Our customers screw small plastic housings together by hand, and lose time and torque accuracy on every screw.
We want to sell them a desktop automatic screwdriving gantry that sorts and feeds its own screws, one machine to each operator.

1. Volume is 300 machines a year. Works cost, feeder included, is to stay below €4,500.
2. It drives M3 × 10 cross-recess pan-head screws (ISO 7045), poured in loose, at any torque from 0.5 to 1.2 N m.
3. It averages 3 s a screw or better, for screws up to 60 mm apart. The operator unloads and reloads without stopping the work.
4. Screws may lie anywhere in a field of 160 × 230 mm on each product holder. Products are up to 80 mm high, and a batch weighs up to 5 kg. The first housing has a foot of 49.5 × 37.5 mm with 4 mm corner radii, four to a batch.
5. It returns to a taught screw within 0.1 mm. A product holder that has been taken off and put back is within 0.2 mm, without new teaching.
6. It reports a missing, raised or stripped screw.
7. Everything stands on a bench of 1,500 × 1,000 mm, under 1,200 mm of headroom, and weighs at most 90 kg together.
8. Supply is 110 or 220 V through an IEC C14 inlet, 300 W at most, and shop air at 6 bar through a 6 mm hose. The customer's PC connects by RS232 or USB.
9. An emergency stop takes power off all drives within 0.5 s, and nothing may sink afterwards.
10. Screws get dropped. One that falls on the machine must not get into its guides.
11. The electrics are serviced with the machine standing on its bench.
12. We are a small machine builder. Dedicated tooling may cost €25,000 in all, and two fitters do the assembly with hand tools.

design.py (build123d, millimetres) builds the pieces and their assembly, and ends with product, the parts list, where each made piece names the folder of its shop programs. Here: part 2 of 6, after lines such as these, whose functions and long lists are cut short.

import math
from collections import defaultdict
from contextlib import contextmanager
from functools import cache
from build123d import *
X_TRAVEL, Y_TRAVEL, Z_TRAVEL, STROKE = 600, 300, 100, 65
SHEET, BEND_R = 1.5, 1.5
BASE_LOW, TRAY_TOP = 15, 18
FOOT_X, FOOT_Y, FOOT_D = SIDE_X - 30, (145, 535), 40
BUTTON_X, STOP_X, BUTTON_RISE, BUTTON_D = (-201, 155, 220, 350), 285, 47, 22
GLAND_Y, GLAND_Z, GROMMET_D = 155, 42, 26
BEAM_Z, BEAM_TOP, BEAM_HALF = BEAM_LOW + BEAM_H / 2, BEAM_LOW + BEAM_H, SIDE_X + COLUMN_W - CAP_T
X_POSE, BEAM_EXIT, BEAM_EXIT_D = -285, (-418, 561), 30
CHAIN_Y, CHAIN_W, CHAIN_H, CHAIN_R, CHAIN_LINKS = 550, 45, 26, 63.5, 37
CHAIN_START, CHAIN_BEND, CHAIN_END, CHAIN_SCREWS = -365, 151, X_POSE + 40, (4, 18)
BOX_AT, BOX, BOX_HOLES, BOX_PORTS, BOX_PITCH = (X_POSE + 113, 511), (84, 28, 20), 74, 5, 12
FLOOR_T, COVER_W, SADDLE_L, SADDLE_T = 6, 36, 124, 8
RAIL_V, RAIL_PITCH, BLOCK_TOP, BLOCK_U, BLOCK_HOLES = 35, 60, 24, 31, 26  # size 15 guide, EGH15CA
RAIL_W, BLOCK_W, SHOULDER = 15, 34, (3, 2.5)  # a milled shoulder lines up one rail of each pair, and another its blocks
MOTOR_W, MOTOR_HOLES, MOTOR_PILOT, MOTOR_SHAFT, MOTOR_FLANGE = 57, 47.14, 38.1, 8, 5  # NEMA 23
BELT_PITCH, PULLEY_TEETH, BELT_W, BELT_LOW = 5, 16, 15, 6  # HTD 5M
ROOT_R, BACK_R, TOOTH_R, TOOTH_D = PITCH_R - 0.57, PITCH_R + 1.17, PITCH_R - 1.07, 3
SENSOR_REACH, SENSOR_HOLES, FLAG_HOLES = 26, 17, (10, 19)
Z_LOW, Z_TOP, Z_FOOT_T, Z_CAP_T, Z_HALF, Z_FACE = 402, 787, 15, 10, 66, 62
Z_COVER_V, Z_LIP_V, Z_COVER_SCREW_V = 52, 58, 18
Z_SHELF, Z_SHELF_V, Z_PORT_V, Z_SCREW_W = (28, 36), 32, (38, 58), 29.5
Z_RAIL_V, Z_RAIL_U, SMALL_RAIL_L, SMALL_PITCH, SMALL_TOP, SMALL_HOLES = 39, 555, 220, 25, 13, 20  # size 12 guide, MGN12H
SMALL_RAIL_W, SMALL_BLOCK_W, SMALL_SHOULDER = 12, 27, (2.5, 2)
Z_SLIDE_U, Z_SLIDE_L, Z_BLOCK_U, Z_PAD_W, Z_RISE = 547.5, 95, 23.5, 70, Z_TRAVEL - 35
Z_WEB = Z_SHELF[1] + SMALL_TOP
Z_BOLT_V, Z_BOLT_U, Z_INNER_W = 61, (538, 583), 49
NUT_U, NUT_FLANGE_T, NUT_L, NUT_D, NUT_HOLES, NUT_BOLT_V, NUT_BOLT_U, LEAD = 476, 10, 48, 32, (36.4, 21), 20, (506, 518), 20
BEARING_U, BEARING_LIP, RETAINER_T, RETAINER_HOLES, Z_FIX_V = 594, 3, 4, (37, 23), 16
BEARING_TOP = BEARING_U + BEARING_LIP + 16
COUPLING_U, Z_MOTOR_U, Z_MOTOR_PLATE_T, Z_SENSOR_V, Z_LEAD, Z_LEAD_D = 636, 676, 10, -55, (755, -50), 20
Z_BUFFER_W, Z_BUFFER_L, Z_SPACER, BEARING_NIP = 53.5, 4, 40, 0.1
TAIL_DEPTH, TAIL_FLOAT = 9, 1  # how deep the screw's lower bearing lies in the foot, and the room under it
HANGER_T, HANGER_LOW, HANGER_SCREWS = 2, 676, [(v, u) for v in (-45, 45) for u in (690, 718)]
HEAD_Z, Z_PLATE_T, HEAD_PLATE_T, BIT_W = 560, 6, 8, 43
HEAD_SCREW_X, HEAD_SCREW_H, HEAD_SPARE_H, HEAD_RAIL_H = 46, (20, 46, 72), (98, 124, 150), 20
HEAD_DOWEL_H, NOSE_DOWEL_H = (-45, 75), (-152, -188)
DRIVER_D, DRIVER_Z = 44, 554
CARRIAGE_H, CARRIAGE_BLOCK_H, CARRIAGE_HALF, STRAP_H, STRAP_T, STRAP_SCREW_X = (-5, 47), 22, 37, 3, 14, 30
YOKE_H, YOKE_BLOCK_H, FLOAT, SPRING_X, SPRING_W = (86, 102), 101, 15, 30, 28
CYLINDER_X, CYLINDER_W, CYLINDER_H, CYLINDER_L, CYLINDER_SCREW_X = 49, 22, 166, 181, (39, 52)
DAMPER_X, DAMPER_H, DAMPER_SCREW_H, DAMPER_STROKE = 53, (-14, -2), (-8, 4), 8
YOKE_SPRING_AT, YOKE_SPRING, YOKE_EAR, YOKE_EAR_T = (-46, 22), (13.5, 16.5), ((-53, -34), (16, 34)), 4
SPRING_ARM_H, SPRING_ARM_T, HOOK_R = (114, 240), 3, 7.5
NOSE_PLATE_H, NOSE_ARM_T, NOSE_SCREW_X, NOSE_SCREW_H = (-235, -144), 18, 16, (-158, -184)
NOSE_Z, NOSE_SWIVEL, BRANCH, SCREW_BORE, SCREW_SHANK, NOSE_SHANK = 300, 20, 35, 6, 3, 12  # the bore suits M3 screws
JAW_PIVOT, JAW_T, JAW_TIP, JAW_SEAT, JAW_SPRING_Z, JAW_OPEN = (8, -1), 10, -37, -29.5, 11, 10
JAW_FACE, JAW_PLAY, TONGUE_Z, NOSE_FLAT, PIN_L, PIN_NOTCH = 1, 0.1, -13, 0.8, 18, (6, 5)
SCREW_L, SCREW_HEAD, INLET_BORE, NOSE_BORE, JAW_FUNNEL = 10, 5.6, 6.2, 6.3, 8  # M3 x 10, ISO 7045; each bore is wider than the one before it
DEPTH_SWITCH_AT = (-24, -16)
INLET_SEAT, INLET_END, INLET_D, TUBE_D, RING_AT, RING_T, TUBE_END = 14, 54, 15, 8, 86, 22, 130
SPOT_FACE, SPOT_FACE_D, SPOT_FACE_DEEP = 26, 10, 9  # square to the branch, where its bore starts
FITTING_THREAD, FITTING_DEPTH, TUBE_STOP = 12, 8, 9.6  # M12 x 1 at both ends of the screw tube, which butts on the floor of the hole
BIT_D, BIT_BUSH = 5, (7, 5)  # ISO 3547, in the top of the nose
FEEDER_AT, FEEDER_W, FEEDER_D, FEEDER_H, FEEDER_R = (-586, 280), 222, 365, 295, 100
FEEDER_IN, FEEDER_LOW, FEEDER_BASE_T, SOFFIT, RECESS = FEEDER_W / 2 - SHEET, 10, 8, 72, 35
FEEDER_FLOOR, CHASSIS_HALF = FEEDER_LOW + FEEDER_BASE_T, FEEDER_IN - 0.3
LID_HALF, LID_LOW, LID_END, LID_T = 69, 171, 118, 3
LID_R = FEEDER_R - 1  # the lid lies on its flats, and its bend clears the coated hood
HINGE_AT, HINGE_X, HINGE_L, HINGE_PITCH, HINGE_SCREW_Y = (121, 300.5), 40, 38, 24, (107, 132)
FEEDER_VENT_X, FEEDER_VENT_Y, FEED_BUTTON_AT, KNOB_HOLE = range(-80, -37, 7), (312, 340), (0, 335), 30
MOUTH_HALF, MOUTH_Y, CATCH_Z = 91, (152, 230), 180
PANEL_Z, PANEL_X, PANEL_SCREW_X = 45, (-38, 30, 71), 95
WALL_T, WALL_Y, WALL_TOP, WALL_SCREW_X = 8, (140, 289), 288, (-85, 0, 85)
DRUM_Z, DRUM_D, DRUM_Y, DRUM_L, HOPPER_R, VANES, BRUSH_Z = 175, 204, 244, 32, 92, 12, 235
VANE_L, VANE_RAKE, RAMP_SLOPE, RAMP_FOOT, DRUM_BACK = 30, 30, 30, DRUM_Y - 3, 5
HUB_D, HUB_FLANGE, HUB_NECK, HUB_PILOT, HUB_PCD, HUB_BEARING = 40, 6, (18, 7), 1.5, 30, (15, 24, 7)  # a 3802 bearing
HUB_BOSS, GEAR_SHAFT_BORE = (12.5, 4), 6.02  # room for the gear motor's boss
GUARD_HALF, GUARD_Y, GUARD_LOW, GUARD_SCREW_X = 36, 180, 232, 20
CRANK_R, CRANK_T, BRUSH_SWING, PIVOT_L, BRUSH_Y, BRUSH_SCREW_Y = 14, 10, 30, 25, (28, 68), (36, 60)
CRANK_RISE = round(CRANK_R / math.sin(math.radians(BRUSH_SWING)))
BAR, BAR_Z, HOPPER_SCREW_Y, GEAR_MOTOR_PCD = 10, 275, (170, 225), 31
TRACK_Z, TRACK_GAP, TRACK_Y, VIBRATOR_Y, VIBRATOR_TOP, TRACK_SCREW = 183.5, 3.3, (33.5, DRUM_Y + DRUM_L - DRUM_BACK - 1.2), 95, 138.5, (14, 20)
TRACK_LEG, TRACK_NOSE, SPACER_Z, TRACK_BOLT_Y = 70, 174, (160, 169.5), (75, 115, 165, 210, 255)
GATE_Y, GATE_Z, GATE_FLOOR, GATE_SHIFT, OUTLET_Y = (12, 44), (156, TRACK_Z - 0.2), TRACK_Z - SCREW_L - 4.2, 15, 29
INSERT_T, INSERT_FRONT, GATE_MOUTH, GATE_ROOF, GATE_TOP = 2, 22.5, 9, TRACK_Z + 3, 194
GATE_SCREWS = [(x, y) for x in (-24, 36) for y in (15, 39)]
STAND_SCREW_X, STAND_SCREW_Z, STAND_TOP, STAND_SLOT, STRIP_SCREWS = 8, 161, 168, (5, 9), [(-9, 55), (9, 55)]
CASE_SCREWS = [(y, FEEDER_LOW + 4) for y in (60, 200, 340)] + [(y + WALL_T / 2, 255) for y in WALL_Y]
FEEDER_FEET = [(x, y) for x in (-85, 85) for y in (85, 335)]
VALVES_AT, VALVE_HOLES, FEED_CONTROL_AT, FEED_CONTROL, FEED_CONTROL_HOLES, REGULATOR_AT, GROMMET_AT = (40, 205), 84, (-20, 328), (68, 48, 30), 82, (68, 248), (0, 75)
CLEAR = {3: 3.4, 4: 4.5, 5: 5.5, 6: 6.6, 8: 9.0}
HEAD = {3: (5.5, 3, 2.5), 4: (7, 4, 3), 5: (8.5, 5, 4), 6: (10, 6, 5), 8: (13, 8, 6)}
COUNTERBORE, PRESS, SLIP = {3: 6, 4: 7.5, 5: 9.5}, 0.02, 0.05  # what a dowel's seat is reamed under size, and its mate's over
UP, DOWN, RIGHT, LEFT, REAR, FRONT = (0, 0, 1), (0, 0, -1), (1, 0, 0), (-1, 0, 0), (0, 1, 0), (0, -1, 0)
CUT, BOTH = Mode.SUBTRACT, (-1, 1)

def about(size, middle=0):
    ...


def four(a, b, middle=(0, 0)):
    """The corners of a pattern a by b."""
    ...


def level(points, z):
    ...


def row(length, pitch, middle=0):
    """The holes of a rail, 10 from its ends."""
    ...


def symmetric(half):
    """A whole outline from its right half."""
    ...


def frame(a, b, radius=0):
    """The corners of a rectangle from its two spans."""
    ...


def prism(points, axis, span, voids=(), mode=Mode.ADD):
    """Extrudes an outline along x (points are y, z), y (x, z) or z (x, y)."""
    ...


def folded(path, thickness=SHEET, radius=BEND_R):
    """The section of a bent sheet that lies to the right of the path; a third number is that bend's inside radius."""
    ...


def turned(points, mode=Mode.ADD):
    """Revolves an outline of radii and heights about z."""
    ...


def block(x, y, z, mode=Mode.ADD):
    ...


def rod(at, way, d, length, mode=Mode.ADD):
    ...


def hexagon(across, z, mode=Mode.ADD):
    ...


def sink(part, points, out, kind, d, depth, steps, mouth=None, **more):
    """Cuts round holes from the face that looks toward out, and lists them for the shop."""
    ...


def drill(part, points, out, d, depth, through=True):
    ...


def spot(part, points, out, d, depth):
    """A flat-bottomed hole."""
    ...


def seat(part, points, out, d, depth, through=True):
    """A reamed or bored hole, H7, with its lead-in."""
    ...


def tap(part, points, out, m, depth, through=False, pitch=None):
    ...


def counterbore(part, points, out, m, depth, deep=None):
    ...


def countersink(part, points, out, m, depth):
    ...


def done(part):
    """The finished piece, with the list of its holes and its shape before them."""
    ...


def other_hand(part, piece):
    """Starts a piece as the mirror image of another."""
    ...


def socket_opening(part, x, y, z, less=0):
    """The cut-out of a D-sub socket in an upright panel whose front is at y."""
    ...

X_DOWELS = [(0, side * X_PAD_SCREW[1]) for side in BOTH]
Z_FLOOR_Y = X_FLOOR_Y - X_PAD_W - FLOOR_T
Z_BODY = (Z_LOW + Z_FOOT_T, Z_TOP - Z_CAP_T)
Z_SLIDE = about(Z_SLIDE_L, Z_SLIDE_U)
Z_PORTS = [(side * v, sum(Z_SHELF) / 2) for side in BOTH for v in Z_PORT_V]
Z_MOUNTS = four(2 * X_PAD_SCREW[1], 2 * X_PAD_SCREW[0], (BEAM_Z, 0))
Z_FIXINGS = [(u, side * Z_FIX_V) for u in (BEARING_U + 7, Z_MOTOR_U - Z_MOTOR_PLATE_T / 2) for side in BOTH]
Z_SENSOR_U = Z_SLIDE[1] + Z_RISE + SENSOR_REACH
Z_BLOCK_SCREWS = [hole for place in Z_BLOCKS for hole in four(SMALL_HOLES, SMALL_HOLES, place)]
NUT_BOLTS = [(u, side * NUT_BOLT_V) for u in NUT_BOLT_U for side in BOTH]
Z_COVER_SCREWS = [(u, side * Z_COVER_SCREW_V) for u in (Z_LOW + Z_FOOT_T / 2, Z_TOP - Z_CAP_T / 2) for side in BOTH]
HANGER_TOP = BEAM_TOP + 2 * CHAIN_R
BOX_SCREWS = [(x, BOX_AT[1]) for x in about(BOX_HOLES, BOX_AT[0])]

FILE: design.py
Z_RAIL_EDGE, Z_BLOCK_EDGE = Z_RAIL_V + SMALL_RAIL_W / 2, Z_RAIL_V + SMALL_BLOCK_W / 2
Z_DOWELS = [(HEAD_Z, side * Z_BOLT_V) for side in BOTH]


@cache
def make_z_body():
    """An extruded channel with a shelf for each rail."""
    wall, (under, shelf) = Z_HALF - 3, Z_SHELF
    with BuildPart() as part:
        lip = [(Z_HALF, Z_FACE, 1), (Z_LIP_V, Z_FACE), (Z_LIP_V, Z_FACE - 3), (wall, Z_FACE - 3)]
        prism(symmetric([(Z_HALF, -FLOOR_T, 1), *lip, (wall, shelf), (Z_SHELF_V, shelf), (Z_SHELF_V, under), (wall, under, 1), (wall, 0, 1)]), "x", Z_BODY)
        block(Z_BODY, (Z_RAIL_EDGE, Z_RAIL_EDGE + SMALL_SHOULDER[0]), (shelf, shelf + SMALL_SHOULDER[1]))
        rail = [(u, side * Z_RAIL_V) for u in row(SMALL_RAIL_L, SMALL_PITCH, Z_RAIL_U) for side in BOTH]
        tap(part, level(rail + [(u, Z_SENSOR_V) for u in about(SENSOR_HOLES, Z_SENSOR_U)], shelf), UP, 3, shelf - under, through=True)
        drill(part, level([(u, math.copysign(53, v)) for u, v in Z_MOUNTS], shelf), UP, 9.6, shelf - under)  # for screw and key
        drill(part, [(Z_SENSOR_U, Z_SENSOR_V, shelf)], UP, 5.5, shelf - under)
        drill(part, level(Z_MOUNTS, -FLOOR_T), DOWN, CLEAR[5], FLOOR_T)
        seat(part, [(BEAM_Z + v, 0, -FLOOR_T) for _, v in X_DOWELS], DOWN, 4 + SLIP, FLOOR_T)
        drill(part, [(*Z_LEAD, -FLOOR_T)], DOWN, Z_LEAD_D, FLOOR_T)
        countersink(part, level(Z_FIXINGS, -FLOOR_T), DOWN, 4, FLOOR_T)
        tap(part, [(u, v, -FLOOR_T) for v, u in HANGER_SCREWS], DOWN, 4, FLOOR_T, through=True)
        for u, out in zip(Z_BODY, (LEFT, RIGHT)):
            tap(part, [(u, v, w) for v, w in Z_PORTS], out, 4, 9)
    return done(part)


def z_end(part, span, out):
    """An end plate of the Z unit, stepped for the cover."""
    prism(symmetric([(Z_HALF, -FLOOR_T, 1), (Z_HALF, Z_FACE, 1), (Z_COVER_V + 0.2, Z_FACE), (Z_COVER_V + 0.2, Z_FACE - 2)]), "x", span)
    counterbore(part, [(span[out == RIGHT], v, w) for v, w in Z_PORTS], out, 4, span[1] - span[0])
    tap(part, [(sum(span) / 2, side * Z_COVER_SCREW_V, Z_FACE - 2) for side in BOTH], UP, 3, 7)


@cache
def make_z_foot():
    with BuildPart() as part:
        z_end(part, (0, Z_FOOT_T), LEFT)
        spot(part, [(Z_FOOT_T, 0, Z_SCREW_W)], RIGHT, 20, TAIL_DEPTH + TAIL_FLOAT + 2)
        seat(part, [(Z_FOOT_T, 0, Z_SCREW_W)], RIGHT, 26, TAIL_DEPTH + TAIL_FLOAT, through=False)  # 6000 bearing
        tap(part, [(Z_FOOT_T, 0, Z_BUFFER_W)], RIGHT, 3, 6.5)
    return done(part)


@cache
def make_z_cap():
    with BuildPart() as part:
        z_end(part, (0, Z_CAP_T), RIGHT)
    return done(part)


@cache
def make_z_cover():
    with BuildPart() as part:
        prism(frame((Z_LOW, Z_TOP), about(2 * Z_COVER_V), 1), "z", (0, 2))
        drill(part, level(Z_COVER_SCREWS, 0), DOWN, CLEAR[3], 2)
    return done(part)


@cache
def make_z_slide():
    neck, pad, top = (Z_COVER_V + 1, Z_LIP_V - 1), Z_FACE + 1.5, Z_WEB + SADDLE_T
    with BuildPart() as part:
        prism(symmetric([(neck[1], Z_WEB), (neck[1], pad), (Z_HALF, pad), (Z_HALF, Z_PAD_W), (neck[0], Z_PAD_W), (neck[0], top)]), "x", Z_SLIDE)
        block(Z_SLIDE, (Z_BLOCK_EDGE, Z_BLOCK_EDGE + SMALL_SHOULDER[0]), (Z_WEB - SMALL_SHOULDER[1], Z_WEB))
        counterbore(part, level(Z_BLOCK_SCREWS, top), UP, 3, SADDLE_T, 3)
        counterbore(part, level(NUT_BOLTS, top), UP, 4, SADDLE_T)
        tap(part, [(u, side * Z_BOLT_V, Z_PAD_W) for u in Z_BOLT_U for side in BOTH], UP, 5, Z_PAD_W - pad, through=True)
        seat(part, level(Z_DOWELS, Z_PAD_W), UP, 4 - PRESS, Z_PAD_W - pad)
        tap(part, [(Z_SLIDE[1], Z_SENSOR_V + v, top - SADDLE_T / 2) for v in FLAG_HOLES], RIGHT, 3, 6)
    return done(part)


@cache
def make_nut_block():
    length = NUT_L - NUT_FLANGE_T
    with BuildPart() as part:
        prism(frame(about(Z_INNER_W), (10, Z_WEB), 1), "x", (0, length))
        seat(part, [(0, 0, Z_SCREW_W)], LEFT, NUT_D + 0.4, length)  # the nut finds the screw's line before its flange is tightened
        tap(part, [(0, v, w) for v, w in four(*NUT_HOLES, (0, Z_SCREW_W))], LEFT, 4, 9)
        tap(part, [(u - NUT_U - NUT_FLANGE_T, v, Z_WEB) for u, v in NUT_BOLTS], UP, 4, 8)
    return done(part)


@cache
def make_bearing_block():
    length = BEARING_TOP - BEARING_U - BEARING_NIP  # the retainer bears on the outer rings
    with BuildPart() as part:
        prism(frame(about(Z_INNER_W), (0, Z_WEB - 1.5), 1), "x", (0, length))
        drill(part, [(length, 0, Z_SCREW_W)], RIGHT, 23, length)
        seat(part, [(length, 0, Z_SCREW_W)], RIGHT, 28, length - BEARING_LIP, through=False)  # a pair of 7001 bearings
        tap(part, [(length, v, w) for v, w in four(*RETAINER_HOLES, (0, Z_SCREW_W))], RIGHT, 3, 8)
        tap(part, [(u - BEARING_U, v, 0) for u, v in Z_FIXINGS[:2]], DOWN, 4, 9)
    return done(part)


@cache
def make_bearing_retainer():
    with BuildPart() as part:
        prism(frame(about(Z_INNER_W), about(35), 3), "x", (0, RETAINER_T))
        drill(part, [(0, 0, 0)], LEFT, 23, RETAINER_T)
        drill(part, [(0, v, w) for v, w in four(*RETAINER_HOLES)], LEFT, CLEAR[3] + 0.6, RETAINER_T)
    return done(part)


@cache
def make_z_motor_plate():
    with BuildPart() as part:
        prism(frame(about(60), (0, Z_SCREW_W + MOTOR_W / 2), 1), "x", (-Z_MOTOR_PLATE_T, 0))
        seat(part, [(0, 0, Z_SCREW_W)], RIGHT, MOTOR_PILOT + 0.1, Z_MOTOR_PLATE_T)
        tap(part, [(0, v, w) for v, w in four(MOTOR_HOLES, MOTOR_HOLES, (0, Z_SCREW_W))], RIGHT, 4, Z_MOTOR_PLATE_T, through=True)
        tap(part, [(-Z_MOTOR_PLATE_T / 2, v, 0) for u, v in Z_FIXINGS[2:]], DOWN, 4, 9)
        tap(part, [(-Z_MOTOR_PLATE_T, 0, Z_BUFFER_W)], LEFT, 3, 6.5)
    return done(part)


@cache
def make_chain_hanger():
    """Carries the moving end of the drag chain and the sensor box behind the Z unit; y is 0 on that unit's back."""
    back = Z_FLOOR_Y + FLOOR_T
    with BuildPart() as part:
        prism(folded([(0, HANGER_LOW), (0, HANGER_TOP), (CHAIN_Y + CHAIN_W / 2 + 5 - back, HANGER_TOP)], HANGER_T, 2), "x", (-58, 73))
        arm, lane = BOX_AT[0] - X_POSE + BOX[0] / 2, about(BOX[1], BOX_AT[1] - back)
        prism([(0, lane[0]), (arm, lane[0], 3), (arm, lane[1], 3), (0, lane[1])], "z", (HANGER_TOP - HANGER_T, HANGER_TOP))
        drill(part, [(x - X_POSE, y - back, HANGER_TOP) for x, y in BOX_SCREWS], UP, 5, HANGER_T)
        drill(part, [(v, 0, u) for v, u in HANGER_SCREWS], FRONT, 5, HANGER_T)
        drill(part, [(CHAIN_END - X_POSE + x, CHAIN_Y - back, HANGER_TOP) for x in CHAIN_SCREWS], UP, 5, HANGER_T)
    return done(part)


# ---------------------------------------------------------------- head

HEAD_Y = Z_FLOOR_Y - Z_PAD_W - Z_PLATE_T - HEAD_PLATE_T
BIT_Y = HEAD_Y - BIT_W
HEAD_BOLTS = [(side * Z_BOLT_V, u - HEAD_Z) for side in BOTH for u in Z_BOLT_U]
HEAD_SCREWS = [(side * HEAD_SCREW_X, h) for side in BOTH for h in HEAD_SCREW_H]
NOSE_SCREWS = [(side * NOSE_SCREW_X, h) for side in BOTH for h in NOSE_SCREW_H]
HEAD_DOWELS, NOSE_DOWELS = [(SMALL_RAIL_W / 2 + 2, h) for h in HEAD_DOWEL_H], [(0, h) for h in NOSE_DOWEL_H]  # the first pair is also the rail's datum
CYLINDER_BRACKET_T, CYLINDER_NOSE, ROD_END, JOINT_L = 11, 17, 38, 36  # ISO 6432, bore 16
SCREW_FLOOR, DEPTH_SCREW = SMALL_TOP + 3, (DEPTH_SWITCH_AT[0], DEPTH_SWITCH_AT[1] + 13)
CYLINDER_AT, REED_Z = (X_POSE + CYLINDER_X, HEAD_Y - CYLINDER_W, HEAD_Z + CYLINDER_H), (CYLINDER_L - 26, CYLINDER_L - 26 - STROKE)


@cache
def make_z_plate():
    with BuildPart() as part:
        prism([(-69, 84, 7), (-69, -56, 3), (35, -56, 5), (35, -78, 3), (71, -78, 3), (71, 84, 7)], "z", (0, Z_PLATE_T))
        drill(part, level(HEAD_BOLTS, Z_PLATE_T), UP, CLEAR[5], Z_PLATE_T)
        tap(part, level(HEAD_SCREWS, Z_PLATE_T), UP, 5, Z_PLATE_T, through=True)
        spare = [(-HEAD_SCREW_X, -5 - 13 * k) for k in range(4)] + [(x, h) for x in (46, 65) for h in (-34, -60)] + [(side * 62, 72) for side in BOTH]  # for other heads and stops
        tap(part, level(spare, Z_PLATE_T), UP, 4, Z_PLATE_T, through=True)
        seat(part, level(HEAD_DOWELS + [(v, u - HEAD_Z) for u, v in Z_DOWELS], Z_PLATE_T), UP, 4 + SLIP, Z_PLATE_T)
        countersink(part, [(DAMPER_X, h, 0) for h in DAMPER_SCREW_H], DOWN, 4, Z_PLATE_T)
    return done(part)


@cache
def make_head_plate():
    with BuildPart() as part:
        prism(symmetric([(56, 172, 3), (56, 12, 3), (34, 12, 5), (34, -146), (29, -151, 5), (29, -194, 3)]), "z", (-HEAD_PLATE_T, 0))
        drill(part, level(HEAD_SCREWS, 0), UP, CLEAR[5], HEAD_PLATE_T)
        tap(part, level([(-HEAD_SCREW_X, h) for h in HEAD_SPARE_H], 0), UP, 5, HEAD_PLATE_T, through=True)  # the upper two hold the spring arm
        tap(part, [(0, h, 0) for h in row(SMALL_RAIL_L, SMALL_PITCH, HEAD_RAIL_H)], UP, 3, HEAD_PLATE_T, through=True)
        tap(part, level(NOSE_SCREWS, 0), UP, 4, HEAD_PLATE_T, through=True)
        seat(part, level(HEAD_DOWELS + NOSE_DOWELS, 0), UP, 4 - PRESS, HEAD_PLATE_T)
        tap(part, [(*DEPTH_SCREW, 0)], UP, 3, HEAD_PLATE_T, through=True)
        drill(part, [(x, CYLINDER_H - CYLINDER_BRACKET_T / 2, 0) for x in CYLINDER_SCREW_X], UP, CLEAR[4], HEAD_PLATE_T)
    return done(part)


def block_screws(part, middle, top):
    """Four sunk screws into a size 12 block."""
    counterbore(part, level(four(SMALL_HOLES, SMALL_HOLES, (0, middle)), top), UP, 3, top - SMALL_TOP, top - SCREW_FLOOR)


@cache
def make_driver_carriage():
    low, top = CARRIAGE_H
    with BuildPart() as part:
        lip = [(SMALL_BLOCK_W / 2, SMALL_TOP), (SMALL_BLOCK_W / 2, SMALL_TOP - SMALL_SHOULDER[1]), (CARRIAGE_HALF, SMALL_TOP - SMALL_SHOULDER[1], 2)]  # squares it on its block
        prism([(-CARRIAGE_HALF, SMALL_TOP, 2), *lip, (CARRIAGE_HALF, BIT_W - 0.5, 2), (-CARRIAGE_HALF, BIT_W - 0.5, 2)], "y", CARRIAGE_H)
        prism(frame(about(26), (SMALL_TOP, SMALL_TOP + 5), 1), "y", (top, YOKE_H[0] - FLOAT))  # ends the float
        rod((0, low, BIT_W), REAR, DRIVER_D, top - low, CUT)
        block_screws(part, CARRIAGE_BLOCK_H, BIT_W)
        tap(part, [(side * STRAP_SCREW_X, STRAP_H, BIT_W - 0.5) for side in BOTH], UP, 4, 11)
        tap(part, [(side * SPRING_X, top, SPRING_W) for side in BOTH], REAR, 6, 13)
    return done(part)


@cache
def make_driver_strap():
    """Draws the driver into its carriage; z is 0 on the driver's axis."""
    span = about(STRAP_T)
    with BuildPart() as part:
        rod((0, span[0], 0), REAR, DRIVER_D + 7, STRAP_T)
        block(about(2 * CARRIAGE_HALF), span, (0.5, 6.5))
        fillet(part.edges().filter_by(Axis.Y).filter_by_position(Axis.Z, 6, 7).filter_by_position(Axis.X, -30, 30), 2.2)
        block(about(2 * CARRIAGE_HALF), span, (-DRIVER_D, 0.5), CUT)
        rod((0, span[0], 0), REAR, DRIVER_D, STRAP_T, CUT)
        drill(part, [(side * (STRAP_SCREW_X), 0, 0.5) for side in BOTH], DOWN, CLEAR[4], 6)
    return done(part)


@cache
def make_yoke():
    low, top = YOKE_H
    with BuildPart() as part:
        prism(frame((-CARRIAGE_HALF, DAMPER_X + 6), (SMALL_TOP, 36), 2), "y", YOKE_H)
        prism(frame(about(30), (SMALL_TOP, 24)), "y", (top, YOKE_BLOCK_H + 15))
        prism(frame(*YOKE_EAR, 2), "y", (top - YOKE_EAR_T, top))  # for the spring that holds it up
        rod((0, low, BIT_W), REAR, DRIVER_D + 5, 30, CUT)
        block_screws(part, YOKE_BLOCK_H, 36)
        seat(part, [(side * SPRING_X, top, SPRING_W) for side in BOTH], REAR, 8.1, top - low)
        tap(part, [(CYLINDER_X, top, CYLINDER_W)], REAR, 6, 10.5)
        drill(part, [(YOKE_SPRING_AT[0], top, YOKE_SPRING_AT[1] + HOOK_R)], REAR, 3.2, YOKE_EAR_T)
    return done(part)


@cache
def make_spring_arm():
    """Stands on the head plate; the spring that holds up the yoke hooks into its tab."""
    (x, w), (low, top) = YOKE_SPRING_AT, SPRING_ARM_H
    with BuildPart() as part:
        prism(folded([(top, w + 6), (top, 0), (low, 0)], SPRING_ARM_T, 3), "x", about(16, -HEAD_SCREW_X))
        drill(part, [(-HEAD_SCREW_X, h, SPRING_ARM_T) for h in HEAD_SPARE_H[1:]], UP, CLEAR[5], SPRING_ARM_T)
        drill(part, [(x, top, w - HOOK_R)], REAR, 3.2, SPRING_ARM_T)
    return done(part)


@cache
def make_cylinder_bracket():
    with BuildPart() as part:
        prism(frame(about(30, CYLINDER_X), (0, CYLINDER_W + 14), 2), "y", (-CYLINDER_BRACKET_T, 0))
        drill(part, [(CYLINDER_X, 0, CYLINDER_W)], REAR, 16.2, CYLINDER_BRACKET_T)  # the M16 x 1.5 nose of an ISO 6432 cylinder
        tap(part, [(x, -CYLINDER_BRACKET_T / 2, 0) for x in CYLINDER_SCREW_X], DOWN, 4, 9.2)
    return done(part)


@cache
def make_damper_bracket():
    (low, top), back = DAMPER_H, -HEAD_PLATE_T
    with BuildPart() as part:
        prism([(low, back), (DAMPER_SCREW_H[1] + 6, back), (DAMPER_SCREW_H[1] + 6, 5), (top, 5, 3.2), (top, CYLINDER_W + 9), (low, CYLINDER_W + 9)], "x", about(14))
        tap(part, [(0, top, CYLINDER_W)], REAR, 10, top - low, through=True, pitch=1)
        tap(part, [(0, h, back) for h in DAMPER_SCREW_H], DOWN, 4, 8)
    return done(part)


@cache
def make_nose_bracket():
    (low, top), plate = NOSE_PLATE_H, 8
    with BuildPart() as part:
        prism(symmetric([(29, top, 2), (29, low + 39), (20, low + 30, 11), (20, low)]), "z", (0, plate))
        block(about(40), (low, low + NOSE_ARM_T), (plate, BIT_W + 10))
        counterbore(part, level(NOSE_SCREWS, plate), UP, 4, plate)
        seat(part, level(NOSE_DOWELS, 0), DOWN, 4 + SLIP, 5.5, through=False)
        seat(part, [(0, low, BIT_W)], FRONT, NOSE_SHANK, NOSE_ARM_T)
        tap(part, [(20, low + NOSE_ARM_T / 2, BIT_W)], RIGHT, 5, 20 - NOSE_SHANK / 2 + 1, through=True)
    return done(part)


BRANCH_WAY = (0, -math.sin(math.radians(BRANCH)), math.cos(math.radians(BRANCH)))
NOSE_TOP, JAW_SLOT_X = NOSE_PLATE_H[0] + HEAD_Z - NOSE_Z, 4.5


@cache
def make_nose():
    """The bit's bore and the screw's branch meet at the origin; each jaw shuts against the tongue below them."""
    slot, top, (flank, notch) = JAW_T / 2 + 0.1, NOSE_TOP + NOSE_ARM_T, PIN_NOTCH
    with BuildPart() as part:
        prism(symmetric([(7, -25, 3), (11, -12, 3), (11, PIN_L / 2, 1)]), "z", (-7, NOSE_TOP))
        block(about(2 * JAW_SLOT_X), about(2 * slot), (TONGUE_Z, -7))
        turned([(0, NOSE_TOP), (NOSE_SHANK / 2 - 0.015, NOSE_TOP), (NOSE_SHANK / 2 - 0.015, top), (0, top)])
        with Locations(Rot(0, 0, -NOSE_SWIVEL)):  # the set screw's flat, which clocks the branch
            block((NOSE_SHANK / 2 - NOSE_FLAT, NOSE_SHANK), about(NOSE_SHANK), (NOSE_TOP, top), CUT)
        for side in BOTH:
            prism([(-slot, -8), (slot, -8), (slot, NOSE_TOP - 3, 4.2), (-slot, NOSE_TOP - 3, 4.2)], "x", sorted((side * JAW_SLOT_X, side * 12)), mode=CUT)
            prism([(-26, -8), (-PIN_L / 2, -8), (-PIN_L / 2, notch, 4.2), (-26, notch)], "x", sorted((side * flank, side * 12)), mode=CUT)  # for the pin punch
        drill(part, [(0, 0, top)], UP, BIT_D + 0.3, top - TONGUE_Z)
        seat(part, [(0, 0, top)], UP, BIT_BUSH[0], BIT_BUSH[1] + 1, through=False)
        drill(part, [(0, 0, TONGUE_Z)], DOWN, NOSE_BORE + 0.1, 6 - TONGUE_Z, through=False)
        spot(part, [Vector(BRANCH_WAY) * (SPOT_FACE + SPOT_FACE_DEEP)], BRANCH_WAY, SPOT_FACE_D, SPOT_FACE_DEEP)
        sink(part, [Vector(BRANCH_WAY) * SPOT_FACE], BRANCH_WAY, "ream", TUBE_D, SPOT_FACE - INLET_SEAT, [(TUBE_D, SPOT_FACE - INLET_SEAT)], through=False)
        drill(part, [Vector(BRANCH_WAY) * INLET_SEAT], BRANCH_WAY, NOSE_BORE, INLET_SEAT, through=False)
        sink(part, [(side * JAW_PIVOT[0], PIN_L / 2, JAW_PIVOT[1]) for side in BOTH], REAR, "ream", 2, PIN_L, [(2, PIN_L)], through=True)
        for side in BOTH:
            spot(part, [(side * JAW_SLOT_X, 0, JAW_SPRING_Z)], (side, 0, 0), 4.3, 0.8)
    return done(part)


JAW_SHOULDER = TONGUE_Z - 2.1
JAW_MOUTH = JAW_SHOULDER + 1


@cache
def make_jaw():
    """Its face stands back from the middle, so that it rests on the nose's tongue and a screw's head can't wedge at the split."""
    with BuildPart() as part:
        pad = [(5.2, TONGUE_Z + 4, 2.1), (JAW_SLOT_X, TONGUE_Z + 3), (JAW_SLOT_X, JAW_SHOULDER, 2.1), (JAW_FACE, JAW_SHOULDER)]
        prism([(JAW_FACE, JAW_TIP), (4, JAW_TIP), (8.5, -22), (14, -8, 6), (14, 4, 6), (13, 16, 1), (7.5, 16), (7.5, 5.5), (5.2, 1.5), *pad], "y", about(JAW_T))
        rod((JAW_PLAY, 0, JAW_TIP), UP, SCREW_SHANK, -JAW_TIP, CUT)
        rod((0, 0, JAW_SEAT), UP, SCREW_BORE, JAW_MOUTH - JAW_SEAT, CUT)
        with Locations((0, 0, JAW_SEAT)):  # the screw's head lands here, with its tip 3.6 out, and spreads the jaws
            Sphere(SCREW_BORE / 2, mode=CUT)
        rod((0, 0, JAW_MOUTH), UP, JAW_FUNNEL, 3, CUT)
        with Locations((0, 0, JAW_MOUTH)):  # no ledge for the screw to land on
            Sphere(JAW_FUNNEL / 2, mode=CUT)
        drill(part, [(JAW_PIVOT[0], JAW_T / 2, JAW_PIVOT[1])], REAR, 2.1, JAW_T)
        spot(part, [(7.5, 0, JAW_SPRING_Z)], LEFT, 4.3, 3.5)
    return done(part)


@cache
def make_inlet():
    """Bonded into the nose's branch; a push-in fitting in its mouth locks the screw tube."""
    spigot, bore, body = TUBE_D / 2 - 0.02, INLET_BORE / 2, INLET_D / 2
    with BuildPart() as part:
        turned([(bore, INLET_SEAT), (spigot - 0.3, INLET_SEAT), (spigot, INLET_SEAT + 0.5), (spigot, 38), (body, 41.5), (body, INLET_END), (bore, INLET_END)])
        tap(part, [(0, 0, INLET_END)], UP, FITTING_THREAD, FITTING_DEPTH, pitch=1)
    return done(part)


JAW_SPRING_SEATS = (JAW_SLOT_X - 0.8, 11)


def make_float_spring():
    return make_ring(9, 11.6, YOKE_H[0] - CARRIAGE_H[1])


def make_yoke_spring():
    """A tension spring of 1.5 mm wire with 50 coils: 20 N at home, 40 N at full stroke. Its hooks are left plain."""
    return make_ring(*YOKE_SPRING, SPRING_ARM_H[1] - SPRING_ARM_T - YOKE_H[1])


def make_jaw_spring():
    return make_ring(3, 4, JAW_SPRING_SEATS[1] - JAW_SPRING_SEATS[0])


# ---------------------------------------------------------------- feeder

GEAR_MOTOR_HOLES = four(GEAR_MOTOR_PCD / math.sqrt(2), GEAR_MOTOR_PCD / math.sqrt(2))
BAR_X = HOPPER_R + SHEET + BAR / 2
STAND_Y = (GATE_Y[1], GATE_Y[1] + WALL_T)
WALL_SCREWS = [(x, y + WALL_T / 2) for x in WALL_SCREW_X for y in WALL_Y]
STAND_FEET = [(side * STAND_SCREW_X, sum(STAND_Y) / 2) for side in BOTH]
VIBRATOR_FEET = four(28, 56, (0, VIBRATOR_Y))
FEEDER_UNIT_SCREWS = [(x, VALVES_AT[1]) for x in about(VALVE_HOLES, VALVES_AT[0])] + [(x, FEED_CONTROL_AT[1]) for x in about(FEED_CONTROL_HOLES, FEED_CONTROL_AT[0])]
REGULATOR_SCREWS, REGULATOR_Y = [(x, REGULATOR_AT[1]) for x in about(52, REGULATOR_AT[0])], WALL_Y[1] + WALL_T + 24
HINGE_SCREW_X = [x for side in BOTH for x in about(HINGE_PITCH, side * HINGE_X)]
HUB_SCREWS, HUB_Y = four(HUB_PCD / math.sqrt(2), HUB_PCD / math.sqrt(2)), DRUM_Y + DRUM_L - HUB_PILOT
HUB_SHOULDER = HUB_FLANGE + HUB_NECK[1]
HUB_L, HUB_SET = HUB_SHOULDER + HUB_BEARING[2], HUB_FLANGE + HUB_NECK[1] / 2
GUARD_SCREWS = [(side * GUARD_SCREW_X, WALL_Y[0] + WALL_T / 2) for side in BOTH]
TRACK_BOLTS = [(y, sum(SPACER_Z) / 2) for y in TRACK_BOLT_Y]


@cache
def make_feeder_hood():
    with BuildPart() as part:
        prism(folded([(0, SOFFIT), (0, FEEDER_H, FEEDER_R - SHEET), (FEEDER_D, FEEDER_H), (FEEDER_D, FEEDER_LOW)]), "x", about(2 * FEEDER_IN))
        block(about(2 * LID_HALF - 18), (-1, LID_END - 5), (FEEDER_H - FEEDER_R - 3, FEEDER_H), CUT)
        prism(frame(about(2 * MOUTH_HALF), MOUTH_Y, 3), "z", (FEEDER_H - SHEET, FEEDER_H), mode=CUT)
        for x in FEEDER_VENT_X:
            prism(frame(about(3, x), FEEDER_VENT_Y, 1.4), "z", (FEEDER_H - SHEET, FEEDER_H), mode=CUT)
        prism(frame(about(50, REGULATOR_AT[0]), (135, 230), 8), "y", (FEEDER_D - SHEET, FEEDER_D), mode=CUT)  # to drain the regulator's bowl
        drill(part, [(*FEED_BUTTON_AT, FEEDER_H)], UP, BUTTON_D + 0.4, SHEET)
        drill(part, [(REGULATOR_AT[0], REGULATOR_Y, FEEDER_H)], UP, KNOB_HOLE, SHEET)
        drill(part, [(GROMMET_AT[0], FEEDER_D, GROMMET_AT[1])], REAR, GROMMET_D, SHEET)
        drill(part, [(x, HINGE_SCREW_Y[1], FEEDER_H) for x in HINGE_SCREW_X], UP, CLEAR[3], SHEET)
        drill(part, [(0, 0, CATCH_Z)], FRONT, CLEAR[3], SHEET)
    return done(part)


@cache
def make_feeder_side():
    with BuildPart() as part:
        prism([(RECESS, FEEDER_LOW), (RECESS, SOFFIT, 1), (0, SOFFIT), (0, FEEDER_H, FEEDER_R), (FEEDER_D, FEEDER_H, 3), (FEEDER_D, FEEDER_LOW)], "x", (0, SHEET))
        drill(part, [(0, y, z) for y, z in CASE_SCREWS], LEFT, 4, SHEET)
    return done(part)


@cache
def make_feeder_panel():
    with BuildPart() as part:
        prism(folded([(RECESS, FEEDER_LOW), (RECESS, SOFFIT), (SHEET + 0.5, SOFFIT)]), "x", about(2 * FEEDER_IN - 1))
        socket_opening(part, PANEL_X[0], RECESS, PANEL_Z)
        prism(frame(about(12, GATE_SHIFT), (-1, OUTLET_Y + 2), 0), "z", (SOFFIT, SOFFIT + SHEET), mode=CUT)  # lets the screw tube out
        drill(part, [(PANEL_X[1], RECESS, PANEL_Z)], FRONT, 14.4, SHEET)
        drill(part, [(PANEL_X[2], RECESS, PANEL_Z)], FRONT, BUTTON_D + 0.4, SHEET)
        drill(part, [(side * PANEL_SCREW_X, RECESS, FEEDER_LOW + 4) for side in BOTH], FRONT, CLEAR[3], SHEET)
    return done(part)

@cache
def make_feeder_lid():
    with BuildPart() as part:
        prism(folded([(-LID_T, LID_LOW), (-LID_T, FEEDER_H + LID_T, LID_R), (LID_END, FEEDER_H + LID_T)], LID_T), "x", about(2 * LID_HALF))
        prism([(-12, LID_LOW - 1), (12, LID_LOW - 1), (12, CATCH_Z + 9, 4), (-12, CATCH_Z + 9, 4)], "y", (-LID_T, 0), mode=CUT)
        drill(part, [(x, HINGE_SCREW_Y[0], FEEDER_H) for x in HINGE_SCREW_X], DOWN, CLEAR[3], LID_T)
    return done(part)


@cache
def make_feeder_base():
    inner, middle = CHASSIS_HALF, FEEDER_BASE_T / 2
    with BuildPart() as part:
        prism(frame(about(2 * inner), (RECESS + SHEET, FEEDER_D - SHEET - 1)), "z", (0, FEEDER_BASE_T))
        drill(part, level(WALL_SCREWS + STAND_FEET + VIBRATOR_FEET, 0), DOWN, CLEAR[4], FEEDER_BASE_T)
        tap(part, level(FEEDER_FEET + FEEDER_UNIT_SCREWS, 0), DOWN, 4, FEEDER_BASE_T, through=True)
        tap(part, [(side * PANEL_SCREW_X, RECESS + SHEET, middle) for side in BOTH], FRONT, 3, 8)
        for side in BOTH:
            tap(part, [(side * inner, y, middle) for y, z in CASE_SCREWS[:3]], (side, 0, 0), 3, 8)
    return done(part)


def feeder_wall(part, windows, motor_z):
    """A cross wall of the feeder, which carries a gear motor; it narrows at the top to lead the case on."""
    prism(symmetric([(CHASSIS_HALF, FEEDER_FLOOR), (CHASSIS_HALF, WALL_TOP - 26), (CHASSIS_HALF - 2, WALL_TOP)]), "y", (0, WALL_T), windows)
    drill(part, [(0, 0, motor_z)], FRONT, 12.3, WALL_T)
    drill(part, [(x, 0, motor_z + z) for x, z in GEAR_MOTOR_HOLES], FRONT, CLEAR[3], WALL_T)
    drill(part, [(side * BAR_X, 0, BAR_Z) for side in BOTH], FRONT, CLEAR[4], WALL_T)
    tap(part, [(x, WALL_T / 2, FEEDER_FLOOR) for x in WALL_SCREW_X], DOWN, 4, 10)
    for side in BOTH:
        tap(part, [(side * CHASSIS_HALF, WALL_T / 2, CASE_SCREWS[3][1])], (side, 0, 0), 3, 8)


@cache
def make_hopper_wall():
    with BuildPart() as part:
        feeder_wall(part, [frame(about(56), (SPACER_Z[0] - 4, 212), 4), frame(about(170), (36, 76), 6)], BRUSH_Z + CRANK_RISE)
        tap(part, [(0, 0, BRUSH_Z)], FRONT, 6, WALL_T, through=True)
        tap(part, [(x, WALL_T / 2, WALL_TOP) for x, _ in GUARD_SCREWS], UP, 3, 7)
    return done(part)


@cache
def make_drum_wall():
    with BuildPart() as part:
        feeder_wall(part, [frame(about(170), (36, 110), 6), frame((-75, 25), (212, 268), 6)], DRUM_Z)
        floor = HUB_Y + HUB_L - WALL_Y[1]
        spot(part, [(0, 0, DRUM_Z)], FRONT, HUB_BEARING[1] - 3, floor + 0.7)
        seat(part, [(0, 0, DRUM_Z)], FRONT, HUB_BEARING[1], floor, through=False)
        tap(part, [(x, 0, z) for x, z in REGULATOR_SCREWS], FRONT, 4, WALL_T, through=True)
    return done(part)


@cache
def make_hopper_bar():
    span = (WALL_Y[0] + WALL_T, WALL_Y[1])
    with BuildPart() as part:
        block(about(BAR), span, about(BAR))
        tap(part, [(BAR / 2, y, 0) for y in HOPPER_SCREW_Y], RIGHT, 3, BAR, through=True)
        for y, out in zip(span, (FRONT, REAR)):
            tap(part, [(0, y, 0)], out, 4, 10)
    return done(part)


@cache
def make_hopper():
    """A trough that runs from the hopper wall into the drum; z is 0 on the drum's axis."""
    start, length, rim = WALL_Y[0] + WALL_T + 0.3, DRUM_Y - WALL_Y[0] - WALL_T - 1.1, WALL_TOP - DRUM_Z
    with BuildPart() as part:
        for radius, mode in ((HOPPER_R + SHEET, Mode.ADD), (HOPPER_R, CUT)):
            rod((0, start, 0), REAR, 2 * radius, length, mode)
            block(about(2 * radius), (start, start + length), (0, rim), mode)
        for side in BOTH:
            drill(part, [(side * HOPPER_R, y, BAR_Z - DRUM_Z) for y in HOPPER_SCREW_Y], (-side, 0, 0), 4, SHEET)
    return done(part)


@cache
def make_hopper_ramp():
    """The sloping floor down which the screws slide into the drum; y runs up the slope from its foot."""
    slope = math.radians(RAMP_SLOPE)
    half, length = HOPPER_R / math.sin(slope), (RAMP_FOOT - WALL_Y[0] - WALL_T - 0.5) / math.cos(slope)
    with BuildPart() as part:
        with BuildSketch():
            with Locations((0, half)):
                Ellipse(HOPPER_R, half)
            Rectangle(2 * HOPPER_R, length, align=(Align.CENTER, Align.MIN), mode=Mode.INTERSECT)
        extrude(amount=SHEET)
    return done(part)


@cache
def make_drum():
    """The scoop wheel. Its vanes lean forward, so that they hold their screws until they are over the track's wings."""
    root = HOPPER_R
    with BuildPart() as part:
        turned([(0, HUB_PILOT), (HUB_D / 2 + 0.05, HUB_PILOT), (HUB_D / 2 + 0.05, 0), (DRUM_D / 2, 0), (DRUM_D / 2, DRUM_L), (0, DRUM_L)])
        with BuildSketch(Plane.XY.offset(DRUM_BACK)) as room:
            Circle(root)
            with PolarLocations(root, VANES):
                SlotOverall(2 * VANE_L, 6, rotation=VANE_RAKE, mode=CUT)
            fillet(room.vertices().filter_by(lambda v: math.hypot(v.X, v.Y) > root - 0.1), 5.5)
        extrude(amount=DRUM_L - DRUM_BACK, mode=CUT)
        countersink(part, level(HUB_SCREWS, DRUM_BACK), UP, 3, DRUM_BACK - HUB_PILOT)
    return done(part)


@cache
def make_drum_hub():
    """Carries the drum in a bearing of its own, and takes the motor's torque in metal; z is 0 on its flange."""
    bore, flange, neck, journal = GEAR_SHAFT_BORE / 2, HUB_D / 2, HUB_NECK[0] / 2, (HUB_BEARING[0] + 0.01) / 2
    boss, floor = HUB_BOSS[0] / 2, HUB_L - HUB_BOSS[1]
    with BuildPart() as part:
        turned([(bore, 0), (flange - 0.3, 0), (flange, 0.3), (flange, HUB_FLANGE), (neck, HUB_FLANGE), (neck, HUB_SHOULDER), (journal, HUB_SHOULDER), (journal, HUB_L - 0.3), (journal - 0.3, HUB_L),
                (boss, HUB_L), (boss, floor), (bore + 0.3, floor), (bore, floor - 0.3)])
        tap(part, level(HUB_SCREWS, 0), DOWN, 3, HUB_FLANGE, through=True)
        tap(part, [(neck, 0, HUB_SET)], RIGHT, 4, neck - 2, through=True)
    return done(part)


@cache
def make_brush_arm():
    """A rocker: the crank's pin runs in its slot, and swings the brush above the track. The origin is on its pivot."""
    hub, top = PIVOT_L - 0.6, CRANK_RISE + CRANK_R + 7.5
    with BuildPart() as part:
        prism([(0, 7), (13.5, 7, 3.2), (13.5, top), (hub, top), (hub, -11, 3.2), (BRUSH_Y[1], -11), (BRUSH_Y[1], -19), (0, -19)], "x", about(14))
        prism(frame(about(6.1), about(2 * CRANK_R + 7, CRANK_RISE), 3), "y", (0, hub), mode=CUT)
        seat(part, [(0, 0, 0)], FRONT, 8.1, hub)
        drill(part, [(0, y, -19) for y in BRUSH_SCREW_Y], DOWN, CLEAR[3], 8)
    return done(part)


@cache
def make_brush_crank():
    with BuildPart() as part:
        prism([(-7, -9, 1), (7, -9, 1), (7, CRANK_R + 6, 6), (-7, CRANK_R + 6, 6)], "y", (0, CRANK_T))
        seat(part, [(0, CRANK_T, 0)], REAR, GEAR_SHAFT_BORE, CRANK_T)
        seat(part, [(0, CRANK_T, CRANK_R)], REAR, 6 - PRESS, CRANK_T)
        tap(part, [(0, CRANK_T / 2, -9)], DOWN, 4, 7, through=True)
    return done(part)


@cache
def make_crank_guard():
    """Shuts the crank and the slotted arm off from the filling mouth."""
    inner, back = GUARD_HALF - SHEET, WALL_Y[0] + WALL_T + 1
    with BuildPart() as part:
        prism(folded([(GUARD_Y, GUARD_LOW), (GUARD_Y, WALL_TOP), (WALL_Y[0], WALL_TOP)]), "x", about(2 * (inner - BEND_R) - 1))
        prism(folded([(inner, back), (inner, GUARD_Y), (-inner, GUARD_Y), (-inner, back)]), "z", (GUARD_LOW, WALL_TOP - 4))
        drill(part, level(GUARD_SCREWS, WALL_TOP + SHEET), UP, CLEAR[3], SHEET)
    return done(part)


@cache
def make_right_track():
    """One of the two plates between which the screws hang by their heads; its wing gathers what the drum drops."""
    face, reach, low, leg = TRACK_GAP / 2, 26 * math.sqrt(0.5), SPACER_Z[0], about(TRACK_LEG, VIBRATOR_Y)
    with BuildPart() as part:
        wing = (DRUM_Y + 2, TRACK_Y[1])
        prism([(TRACK_Y[0], TRACK_NOSE), (leg[0], TRACK_NOSE, 3), (leg[0], low), (wing[1], low), (wing[1], TRACK_Z - 4), (wing[0] - 2, TRACK_Z - 4), (wing[0] - 2, TRACK_Z), (TRACK_Y[0], TRACK_Z)], "x", (face, face + SHEET))
        prism(folded([(22, VIBRATOR_TOP), (face, VIBRATOR_TOP), (face, low + 1)]), "y", leg)
        prism(folded([(face, TRACK_NOSE), (face, TRACK_Z - 0.5), (face + reach, TRACK_Z - 0.5 + reach)]), "y", wing)
        drill(part, [(TRACK_SCREW[0], y, VIBRATOR_TOP) for y in about(2 * TRACK_SCREW[1], VIBRATOR_Y)], DOWN, 5, SHEET)
        drill(part, [(face, y, z) for y, z in TRACK_BOLTS], LEFT, CLEAR[3], SHEET)
    return done(part)


@cache
def make_left_track():
    with BuildPart() as part:
        other_hand(part, make_right_track())
    return done(part)


@cache
def make_track_spacer():
    """Ground to the track's gauge; bolted between the plates, under the screws' tips, it makes one beam of them."""
    with BuildPart() as part:
        prism(frame((VIBRATOR_Y - TRACK_LEG / 2, TRACK_Y[1]), SPACER_Z, 1), "x", about(TRACK_GAP))
        drill(part, [(TRACK_GAP / 2, y, z) for y, z in TRACK_BOLTS], RIGHT, CLEAR[3], TRACK_GAP)
    return done(part)


@cache
def make_hold_down():
    """Carries on the gate's roof over the heads as far as the brush; z is 0 on its top."""
    end = WALL_Y[0] + WALL_T + BRUSH_Y[0] - 1
    with BuildPart() as part:
        prism(symmetric([(15, GATE_Y[1] + 0.2), (15, 63), (4, 70)]), "z", (-SHEET, 0))
        prism(folded([(63, 0), (end - 10, 0), (end, 10 * math.tan(math.radians(20)))]), "x", about(8))
        drill(part, level(STRIP_SCREWS, 0), UP, CLEAR[3], SHEET)
    return done(part)


@cache
def make_gate_stand():
    """Its slots let the gate be set to the height of the track."""
    with BuildPart() as part:
        slots = [frame(about(STAND_SLOT[0], side * STAND_SCREW_X), about(STAND_SLOT[1], STAND_SCREW_Z), 2.4) for side in BOTH]
        prism(frame(about(30), (FEEDER_FLOOR, STAND_TOP)), "y", STAND_Y, slots)
        tap(part, level(STAND_FEET, FEEDER_FLOOR), DOWN, 4, 10)
    return done(part)


GATE_PORTS, GATE_CHANNEL, GATE_X, GATE_AXIS_Z = (-8, -46), (18, 32.2), (-34, 46), 175
INSERT_Z, STRIP_Z = (GATE_Z[1] - INSERT_T, GATE_Z[1]), GATE_ROOF + SHEET
SLIT_Y, SLIT_Z = INSERT_FRONT - 0.2, about(INSERT_T + 0.4, sum(INSERT_Z) / 2)


def gate_channel(span):
    """The room of the slide, and the mouth through which the track comes in."""
    (front, rear), half = GATE_CHANNEL, GATE_MOUTH / 2
    mouth = [(half, rear), (half, GATE_Y[1]), (-half, GATE_Y[1]), (-half, rear)]
    prism([(-24, front, 3.2), (38, front, 3.2), (38, rear, 3.2), *mouth, (-24, rear, 3.2)], "z", span, mode=CUT)


@cache
def make_gate_housing():
    """Its floor lies 4 under the tips of the hanging screws."""
    top = GATE_Z[1]
    with BuildPart() as part:
        prism(frame(GATE_X, GATE_Y, 2), "z", GATE_Z)
        block(GATE_X, (INSERT_FRONT, GATE_Y[1]), INSERT_Z, CUT)
        gate_channel((GATE_FLOOR, top))
        tap(part, [(x, y, INSERT_Z[y < INSERT_FRONT]) for x, y in GATE_SCREWS], UP, 3, 8.5)
        drill(part, [(GATE_SHIFT, OUTLET_Y, GATE_Z[0])], DOWN, INLET_BORE, GATE_FLOOR - GATE_Z[0])
        tap(part, [(GATE_SHIFT, OUTLET_Y, GATE_Z[0])], DOWN, FITTING_THREAD, FITTING_DEPTH, pitch=1)  # the tube is countersunk inside
        tap(part, [(GATE_X[0], sum(GATE_CHANNEL) / 2, GATE_AXIS_Z)], LEFT, 8, 10, through=True, pitch=1)
        tap(part, [(side * STAND_SCREW_X, GATE_Y[1], STAND_SCREW_Z) for side in BOTH], REAR, 4, 8.5)
    return done(part)


@cache
def make_gate_insert():
    """Takes each screw over from the track, 0.2 lower, and carries it by its head round the corner to the outlet, where it drops."""
    half, mouth, edge, (near, far) = TRACK_GAP / 2, GATE_MOUTH / 2, TRACK_Y[0] - 0.5, about(TRACK_GAP, OUTLET_Y)
    with BuildPart() as part:
        prism([(GATE_X[0], INSERT_FRONT), (GATE_X[1], INSERT_FRONT), (GATE_X[1], GATE_Y[1], 2), (GATE_X[0], GATE_Y[1], 2)], "z", INSERT_Z)
        prism([(-mouth, GATE_Y[1]), (-mouth, edge), (-half, edge, 0.5), (-half, near, 1.5), (GATE_SHIFT, near), (GATE_SHIFT, far), (half, far, 0.5), (half, edge, 0.5), (mouth, edge), (mouth, GATE_Y[1])], "z", INSERT_Z, mode=CUT)
        rod((GATE_SHIFT, OUTLET_Y, INSERT_Z[0]), UP, INLET_BORE, INSERT_T, CUT)
        drill(part, [(x, y, INSERT_Z[1]) for x, y in GATE_SCREWS if y > INSERT_FRONT], UP, 3.1, INSERT_T)
    return done(part)


@cache
def make_gate_slide():
    """The escapement: its notch, one head deep, parts one hanging screw from the row; its slit straddles the insert."""
    front, rear, half = GATE_CHANNEL[0] + 0.1, GATE_CHANNEL[1] - 0.1, SCREW_HEAD / 2 + 0.15
    with BuildPart() as part:
        notch = [(half, rear, 0.5), (half, rear - SCREW_HEAD - 0.2, 2.8), (-half, rear - SCREW_HEAD - 0.2, 2.8), (-half, rear, 0.5)]
        prism([(-20, front, 1), (18, front, 1), (18, rear, 1), *notch, (-20, rear, 1)], "z", (GATE_FLOOR, GATE_ROOF - 0.1))
        block((-20, 18), (SLIT_Y, rear), SLIT_Z, CUT)
        tap(part, [(-20, sum(GATE_CHANNEL) / 2, GATE_AXIS_Z)], LEFT, 4, 9)
    return done(part)


@cache
def make_gate_cover():
    """Clamps the insert, roofs the heads, and carries the blow port and the screw sensor."""
    with BuildPart() as part:
        prism(frame(GATE_X, GATE_Y, 2), "z", (GATE_Z[1], STRIP_Z))
        prism([(GATE_X[0], GATE_Y[0], 2), (GATE_X[1], GATE_Y[0], 2), (GATE_X[1], GATE_Y[1], 2), (15, GATE_Y[1], 3), (15, 62, 2), (-15, 62, 2), (-15, GATE_Y[1], 3), (GATE_X[0], GATE_Y[1], 2)], "z", (STRIP_Z, GATE_TOP))
        gate_channel((GATE_Z[1], GATE_ROOF))
        drill(part, level(GATE_SCREWS, GATE_TOP), UP, CLEAR[3], GATE_TOP - GATE_Z[1])
        tap(part, level(STRIP_SCREWS, GATE_TOP), UP, 3, GATE_TOP - STRIP_Z, through=True)
        tap(part, [(GATE_SHIFT, OUTLET_Y, GATE_TOP)], UP, 5, GATE_TOP - GATE_ROOF, through=True)
        tap(part, [(0, OUTLET_Y, GATE_TOP)], UP, 5, GATE_TOP - GATE_ROOF, through=True, pitch=0.5)
    return done(part)


# ---------------------------------------------------------------- bought parts


@cache
def make_screw(kind, m, length):
    """ISO 4762 cap, ISO 7380 button, ISO 10642 countersunk or ISO 4026 set screw."""
    (across, high, key), r = HEAD[m], m / 2
    small = {3: 2, 4: 2.5, 5: 3}.get(m, key)
    head, socket, key = {
        "Cap": ([(r, 0), (across / 2, 0), (across / 2, 0.9 * high), (across / 2 - 0.1 * high, high), (0, high)], (0.45 * high, high), key),
        "Button": ([(r, 0), (0.95 * m, 0), (0.95 * m, 0.08 * m), (0.75 * m, 0.35 * m), (0.42 * m, 0.55 * m), (0, 0.55 * m)], (0.15 * m, 0.55 * m), small),
        "Countersunk": ([(r, -0.62 * m), (1.12 * m, 0), (0, 0)], (-0.4 * m, 0), small),
        "Set": ([(r, 0), (0, 0)], (-2, 0), r),
    }[kind]
    with BuildPart() as part:
        turned([(0, -length), (0.38 * m, -length), (r, 0.12 * m - length), *head])
        hexagon(key, socket, CUT)
    return done(part)


@cache
def make_ring(bore, outside, length):
    """A washer, a bearing's ring, a standoff, a tube or a coil spring's room."""
    with BuildPart() as part:
        turned(frame((bore / 2, outside / 2), (0, length)))
    return done(part)


@cache
def make_nut(m, across, high):
    with BuildPart() as part:
        hexagon(across, (0, high))
        rod((0, 0, 0), UP, m, high, CUT)
    return done(part)


@cache
def make_turned(*points):
    with BuildPart() as part:
        turned(points)
    return done(part)


def make_dowel(d, length):
    return make_turned((0, 0), (0.4 * d, 0), (d / 2, d / 10), (d / 2, length - d / 10), (0.4 * d, length), (0, length))


def make_buffer(d, high, m):
    return make_turned((0, -5), (m / 2, -5), (m / 2, 0), (d / 2, 0), (d / 2, high - 1), (d / 2 - 1, high), (0, high))


@cache
def make_spacer(m, across, length):
    """A hexagon spacer with a stud at one end and a tapped hole in the other."""
    with BuildPart() as part:
        hexagon(across, (0, length))
        rod((0, 0, 0), DOWN, m, 5)
        tap(part, [(0, 0, length)], UP, m, 8, through=True)
    return done(part)


def make_foot():
    return make_turned((0, -TRAY_TOP), (FOOT_D / 2 - 3, -TRAY_TOP), (FOOT_D / 2, -3), (FOOT_D / 2, 0), (4, 0), (4, 10), (0, 10))


def make_feeder_foot():
    return make_turned((0, -FEEDER_LOW), (9, -FEEDER_LOW), (11, 0), (2, 0), (2, 7), (0, 7))


def rail_section(width, high, play=0):
    half = width / 2 + play
    return symmetric([(half, 0), (half, high - 5.2 + play), (half - 1.2, high - 4 + play), (half - 1.2, high - 3 - play), (half, high - 1.8 - play), (half, high + play)])


@cache
def make_rail(length, width=RAIL_W, high=12.5, pitch=RAIL_PITCH, m=4, sunk=5.3):
    with BuildPart() as part:
        prism(rail_section(width, high), "x", about(length))
        counterbore(part, [(u, 0, high) for u in row(length, pitch)], UP, m, high, sunk)
    return done(part)


def make_small_rail():
    return make_rail(SMALL_RAIL_L, SMALL_RAIL_W, 8, SMALL_PITCH, 3, 4.5)


@cache
def make_guide_block(length=56.8, width=BLOCK_W, low=4.5, top=BLOCK_TOP, rail=(RAIL_W, 12.5), holes=BLOCK_HOLES, m=4, deep=6):
    with BuildPart() as part:
        block(about(length - 15), about(width), (low, top))
        block(about(length), about(width - 1), (low, top - 0.6))  # end caps and wipers
        prism(rail_section(*rail, 0.03), "x", about(length), mode=CUT)
        tap(part, level(four(holes, holes), top), UP, m, deep, through=True)
    return done(part)


def make_small_block():
    return make_guide_block(45.4, SMALL_BLOCK_W, 3, SMALL_TOP, (SMALL_RAIL_W, 8), SMALL_HOLES, 3, 3.5)


@cache
def make_stepper(length=76, brake=0):
    """The mounting face is z = 0; the lead leaves toward +y."""
    half, notch = MOTOR_W / 2, MOTOR_HOLES / 2 - 4.3
    with BuildPart() as part:
        prism(frame(about(MOTOR_W), about(MOTOR_W), 4), "z", (-MOTOR_FLANGE, 0))
        prism(symmetric([(notch, -half), (notch, -notch, 4), (half, -notch), (half, notch), (notch, notch, 4), (notch, half)]), "z", (-length, -MOTOR_FLANGE))
        rod((0, 0, 0), UP, MOTOR_PILOT, 1.6)
        if brake:
            rod((0, 0, -length), DOWN, 52, brake)
        turned([(0, 8 - length), (18.2, 8 - length), (18.2, -8), (MOTOR_SHAFT / 2 + 0.03, -8), (MOTOR_SHAFT / 2 + 0.03, 2), (0, 2)], CUT)
        drill(part, level(four(MOTOR_HOLES, MOTOR_HOLES), 0), UP, 5, MOTOR_FLANGE)
    return done(part)


@cache
def make_rotor(length=76):
    with BuildPart() as part:
        turned([(0, 8.05 - length), (18, 8.05 - length), (18, -8.05), (MOTOR_SHAFT / 2, -8.05), (MOTOR_SHAFT / 2, 20.5), (MOTOR_SHAFT / 2 - 0.5, 21), (0, 21)])
        block((MOTOR_SHAFT / 2 - 0.5, MOTOR_SHAFT), about(MOTOR_SHAFT), (3, 21), CUT)
    return done(part)


def pulley_teeth(low, top):
    with BuildSketch(Plane.XY.offset(low)) as teeth:
        Circle(ROOT_R)
        with PolarLocations(TOOTH_R, PULLEY_TEETH, start_angle=180 / PULLEY_TEETH):
            Circle(TOOTH_D / 2 + 0.1, mode=CUT)
    extrude(teeth.sketch, amount=top - low)
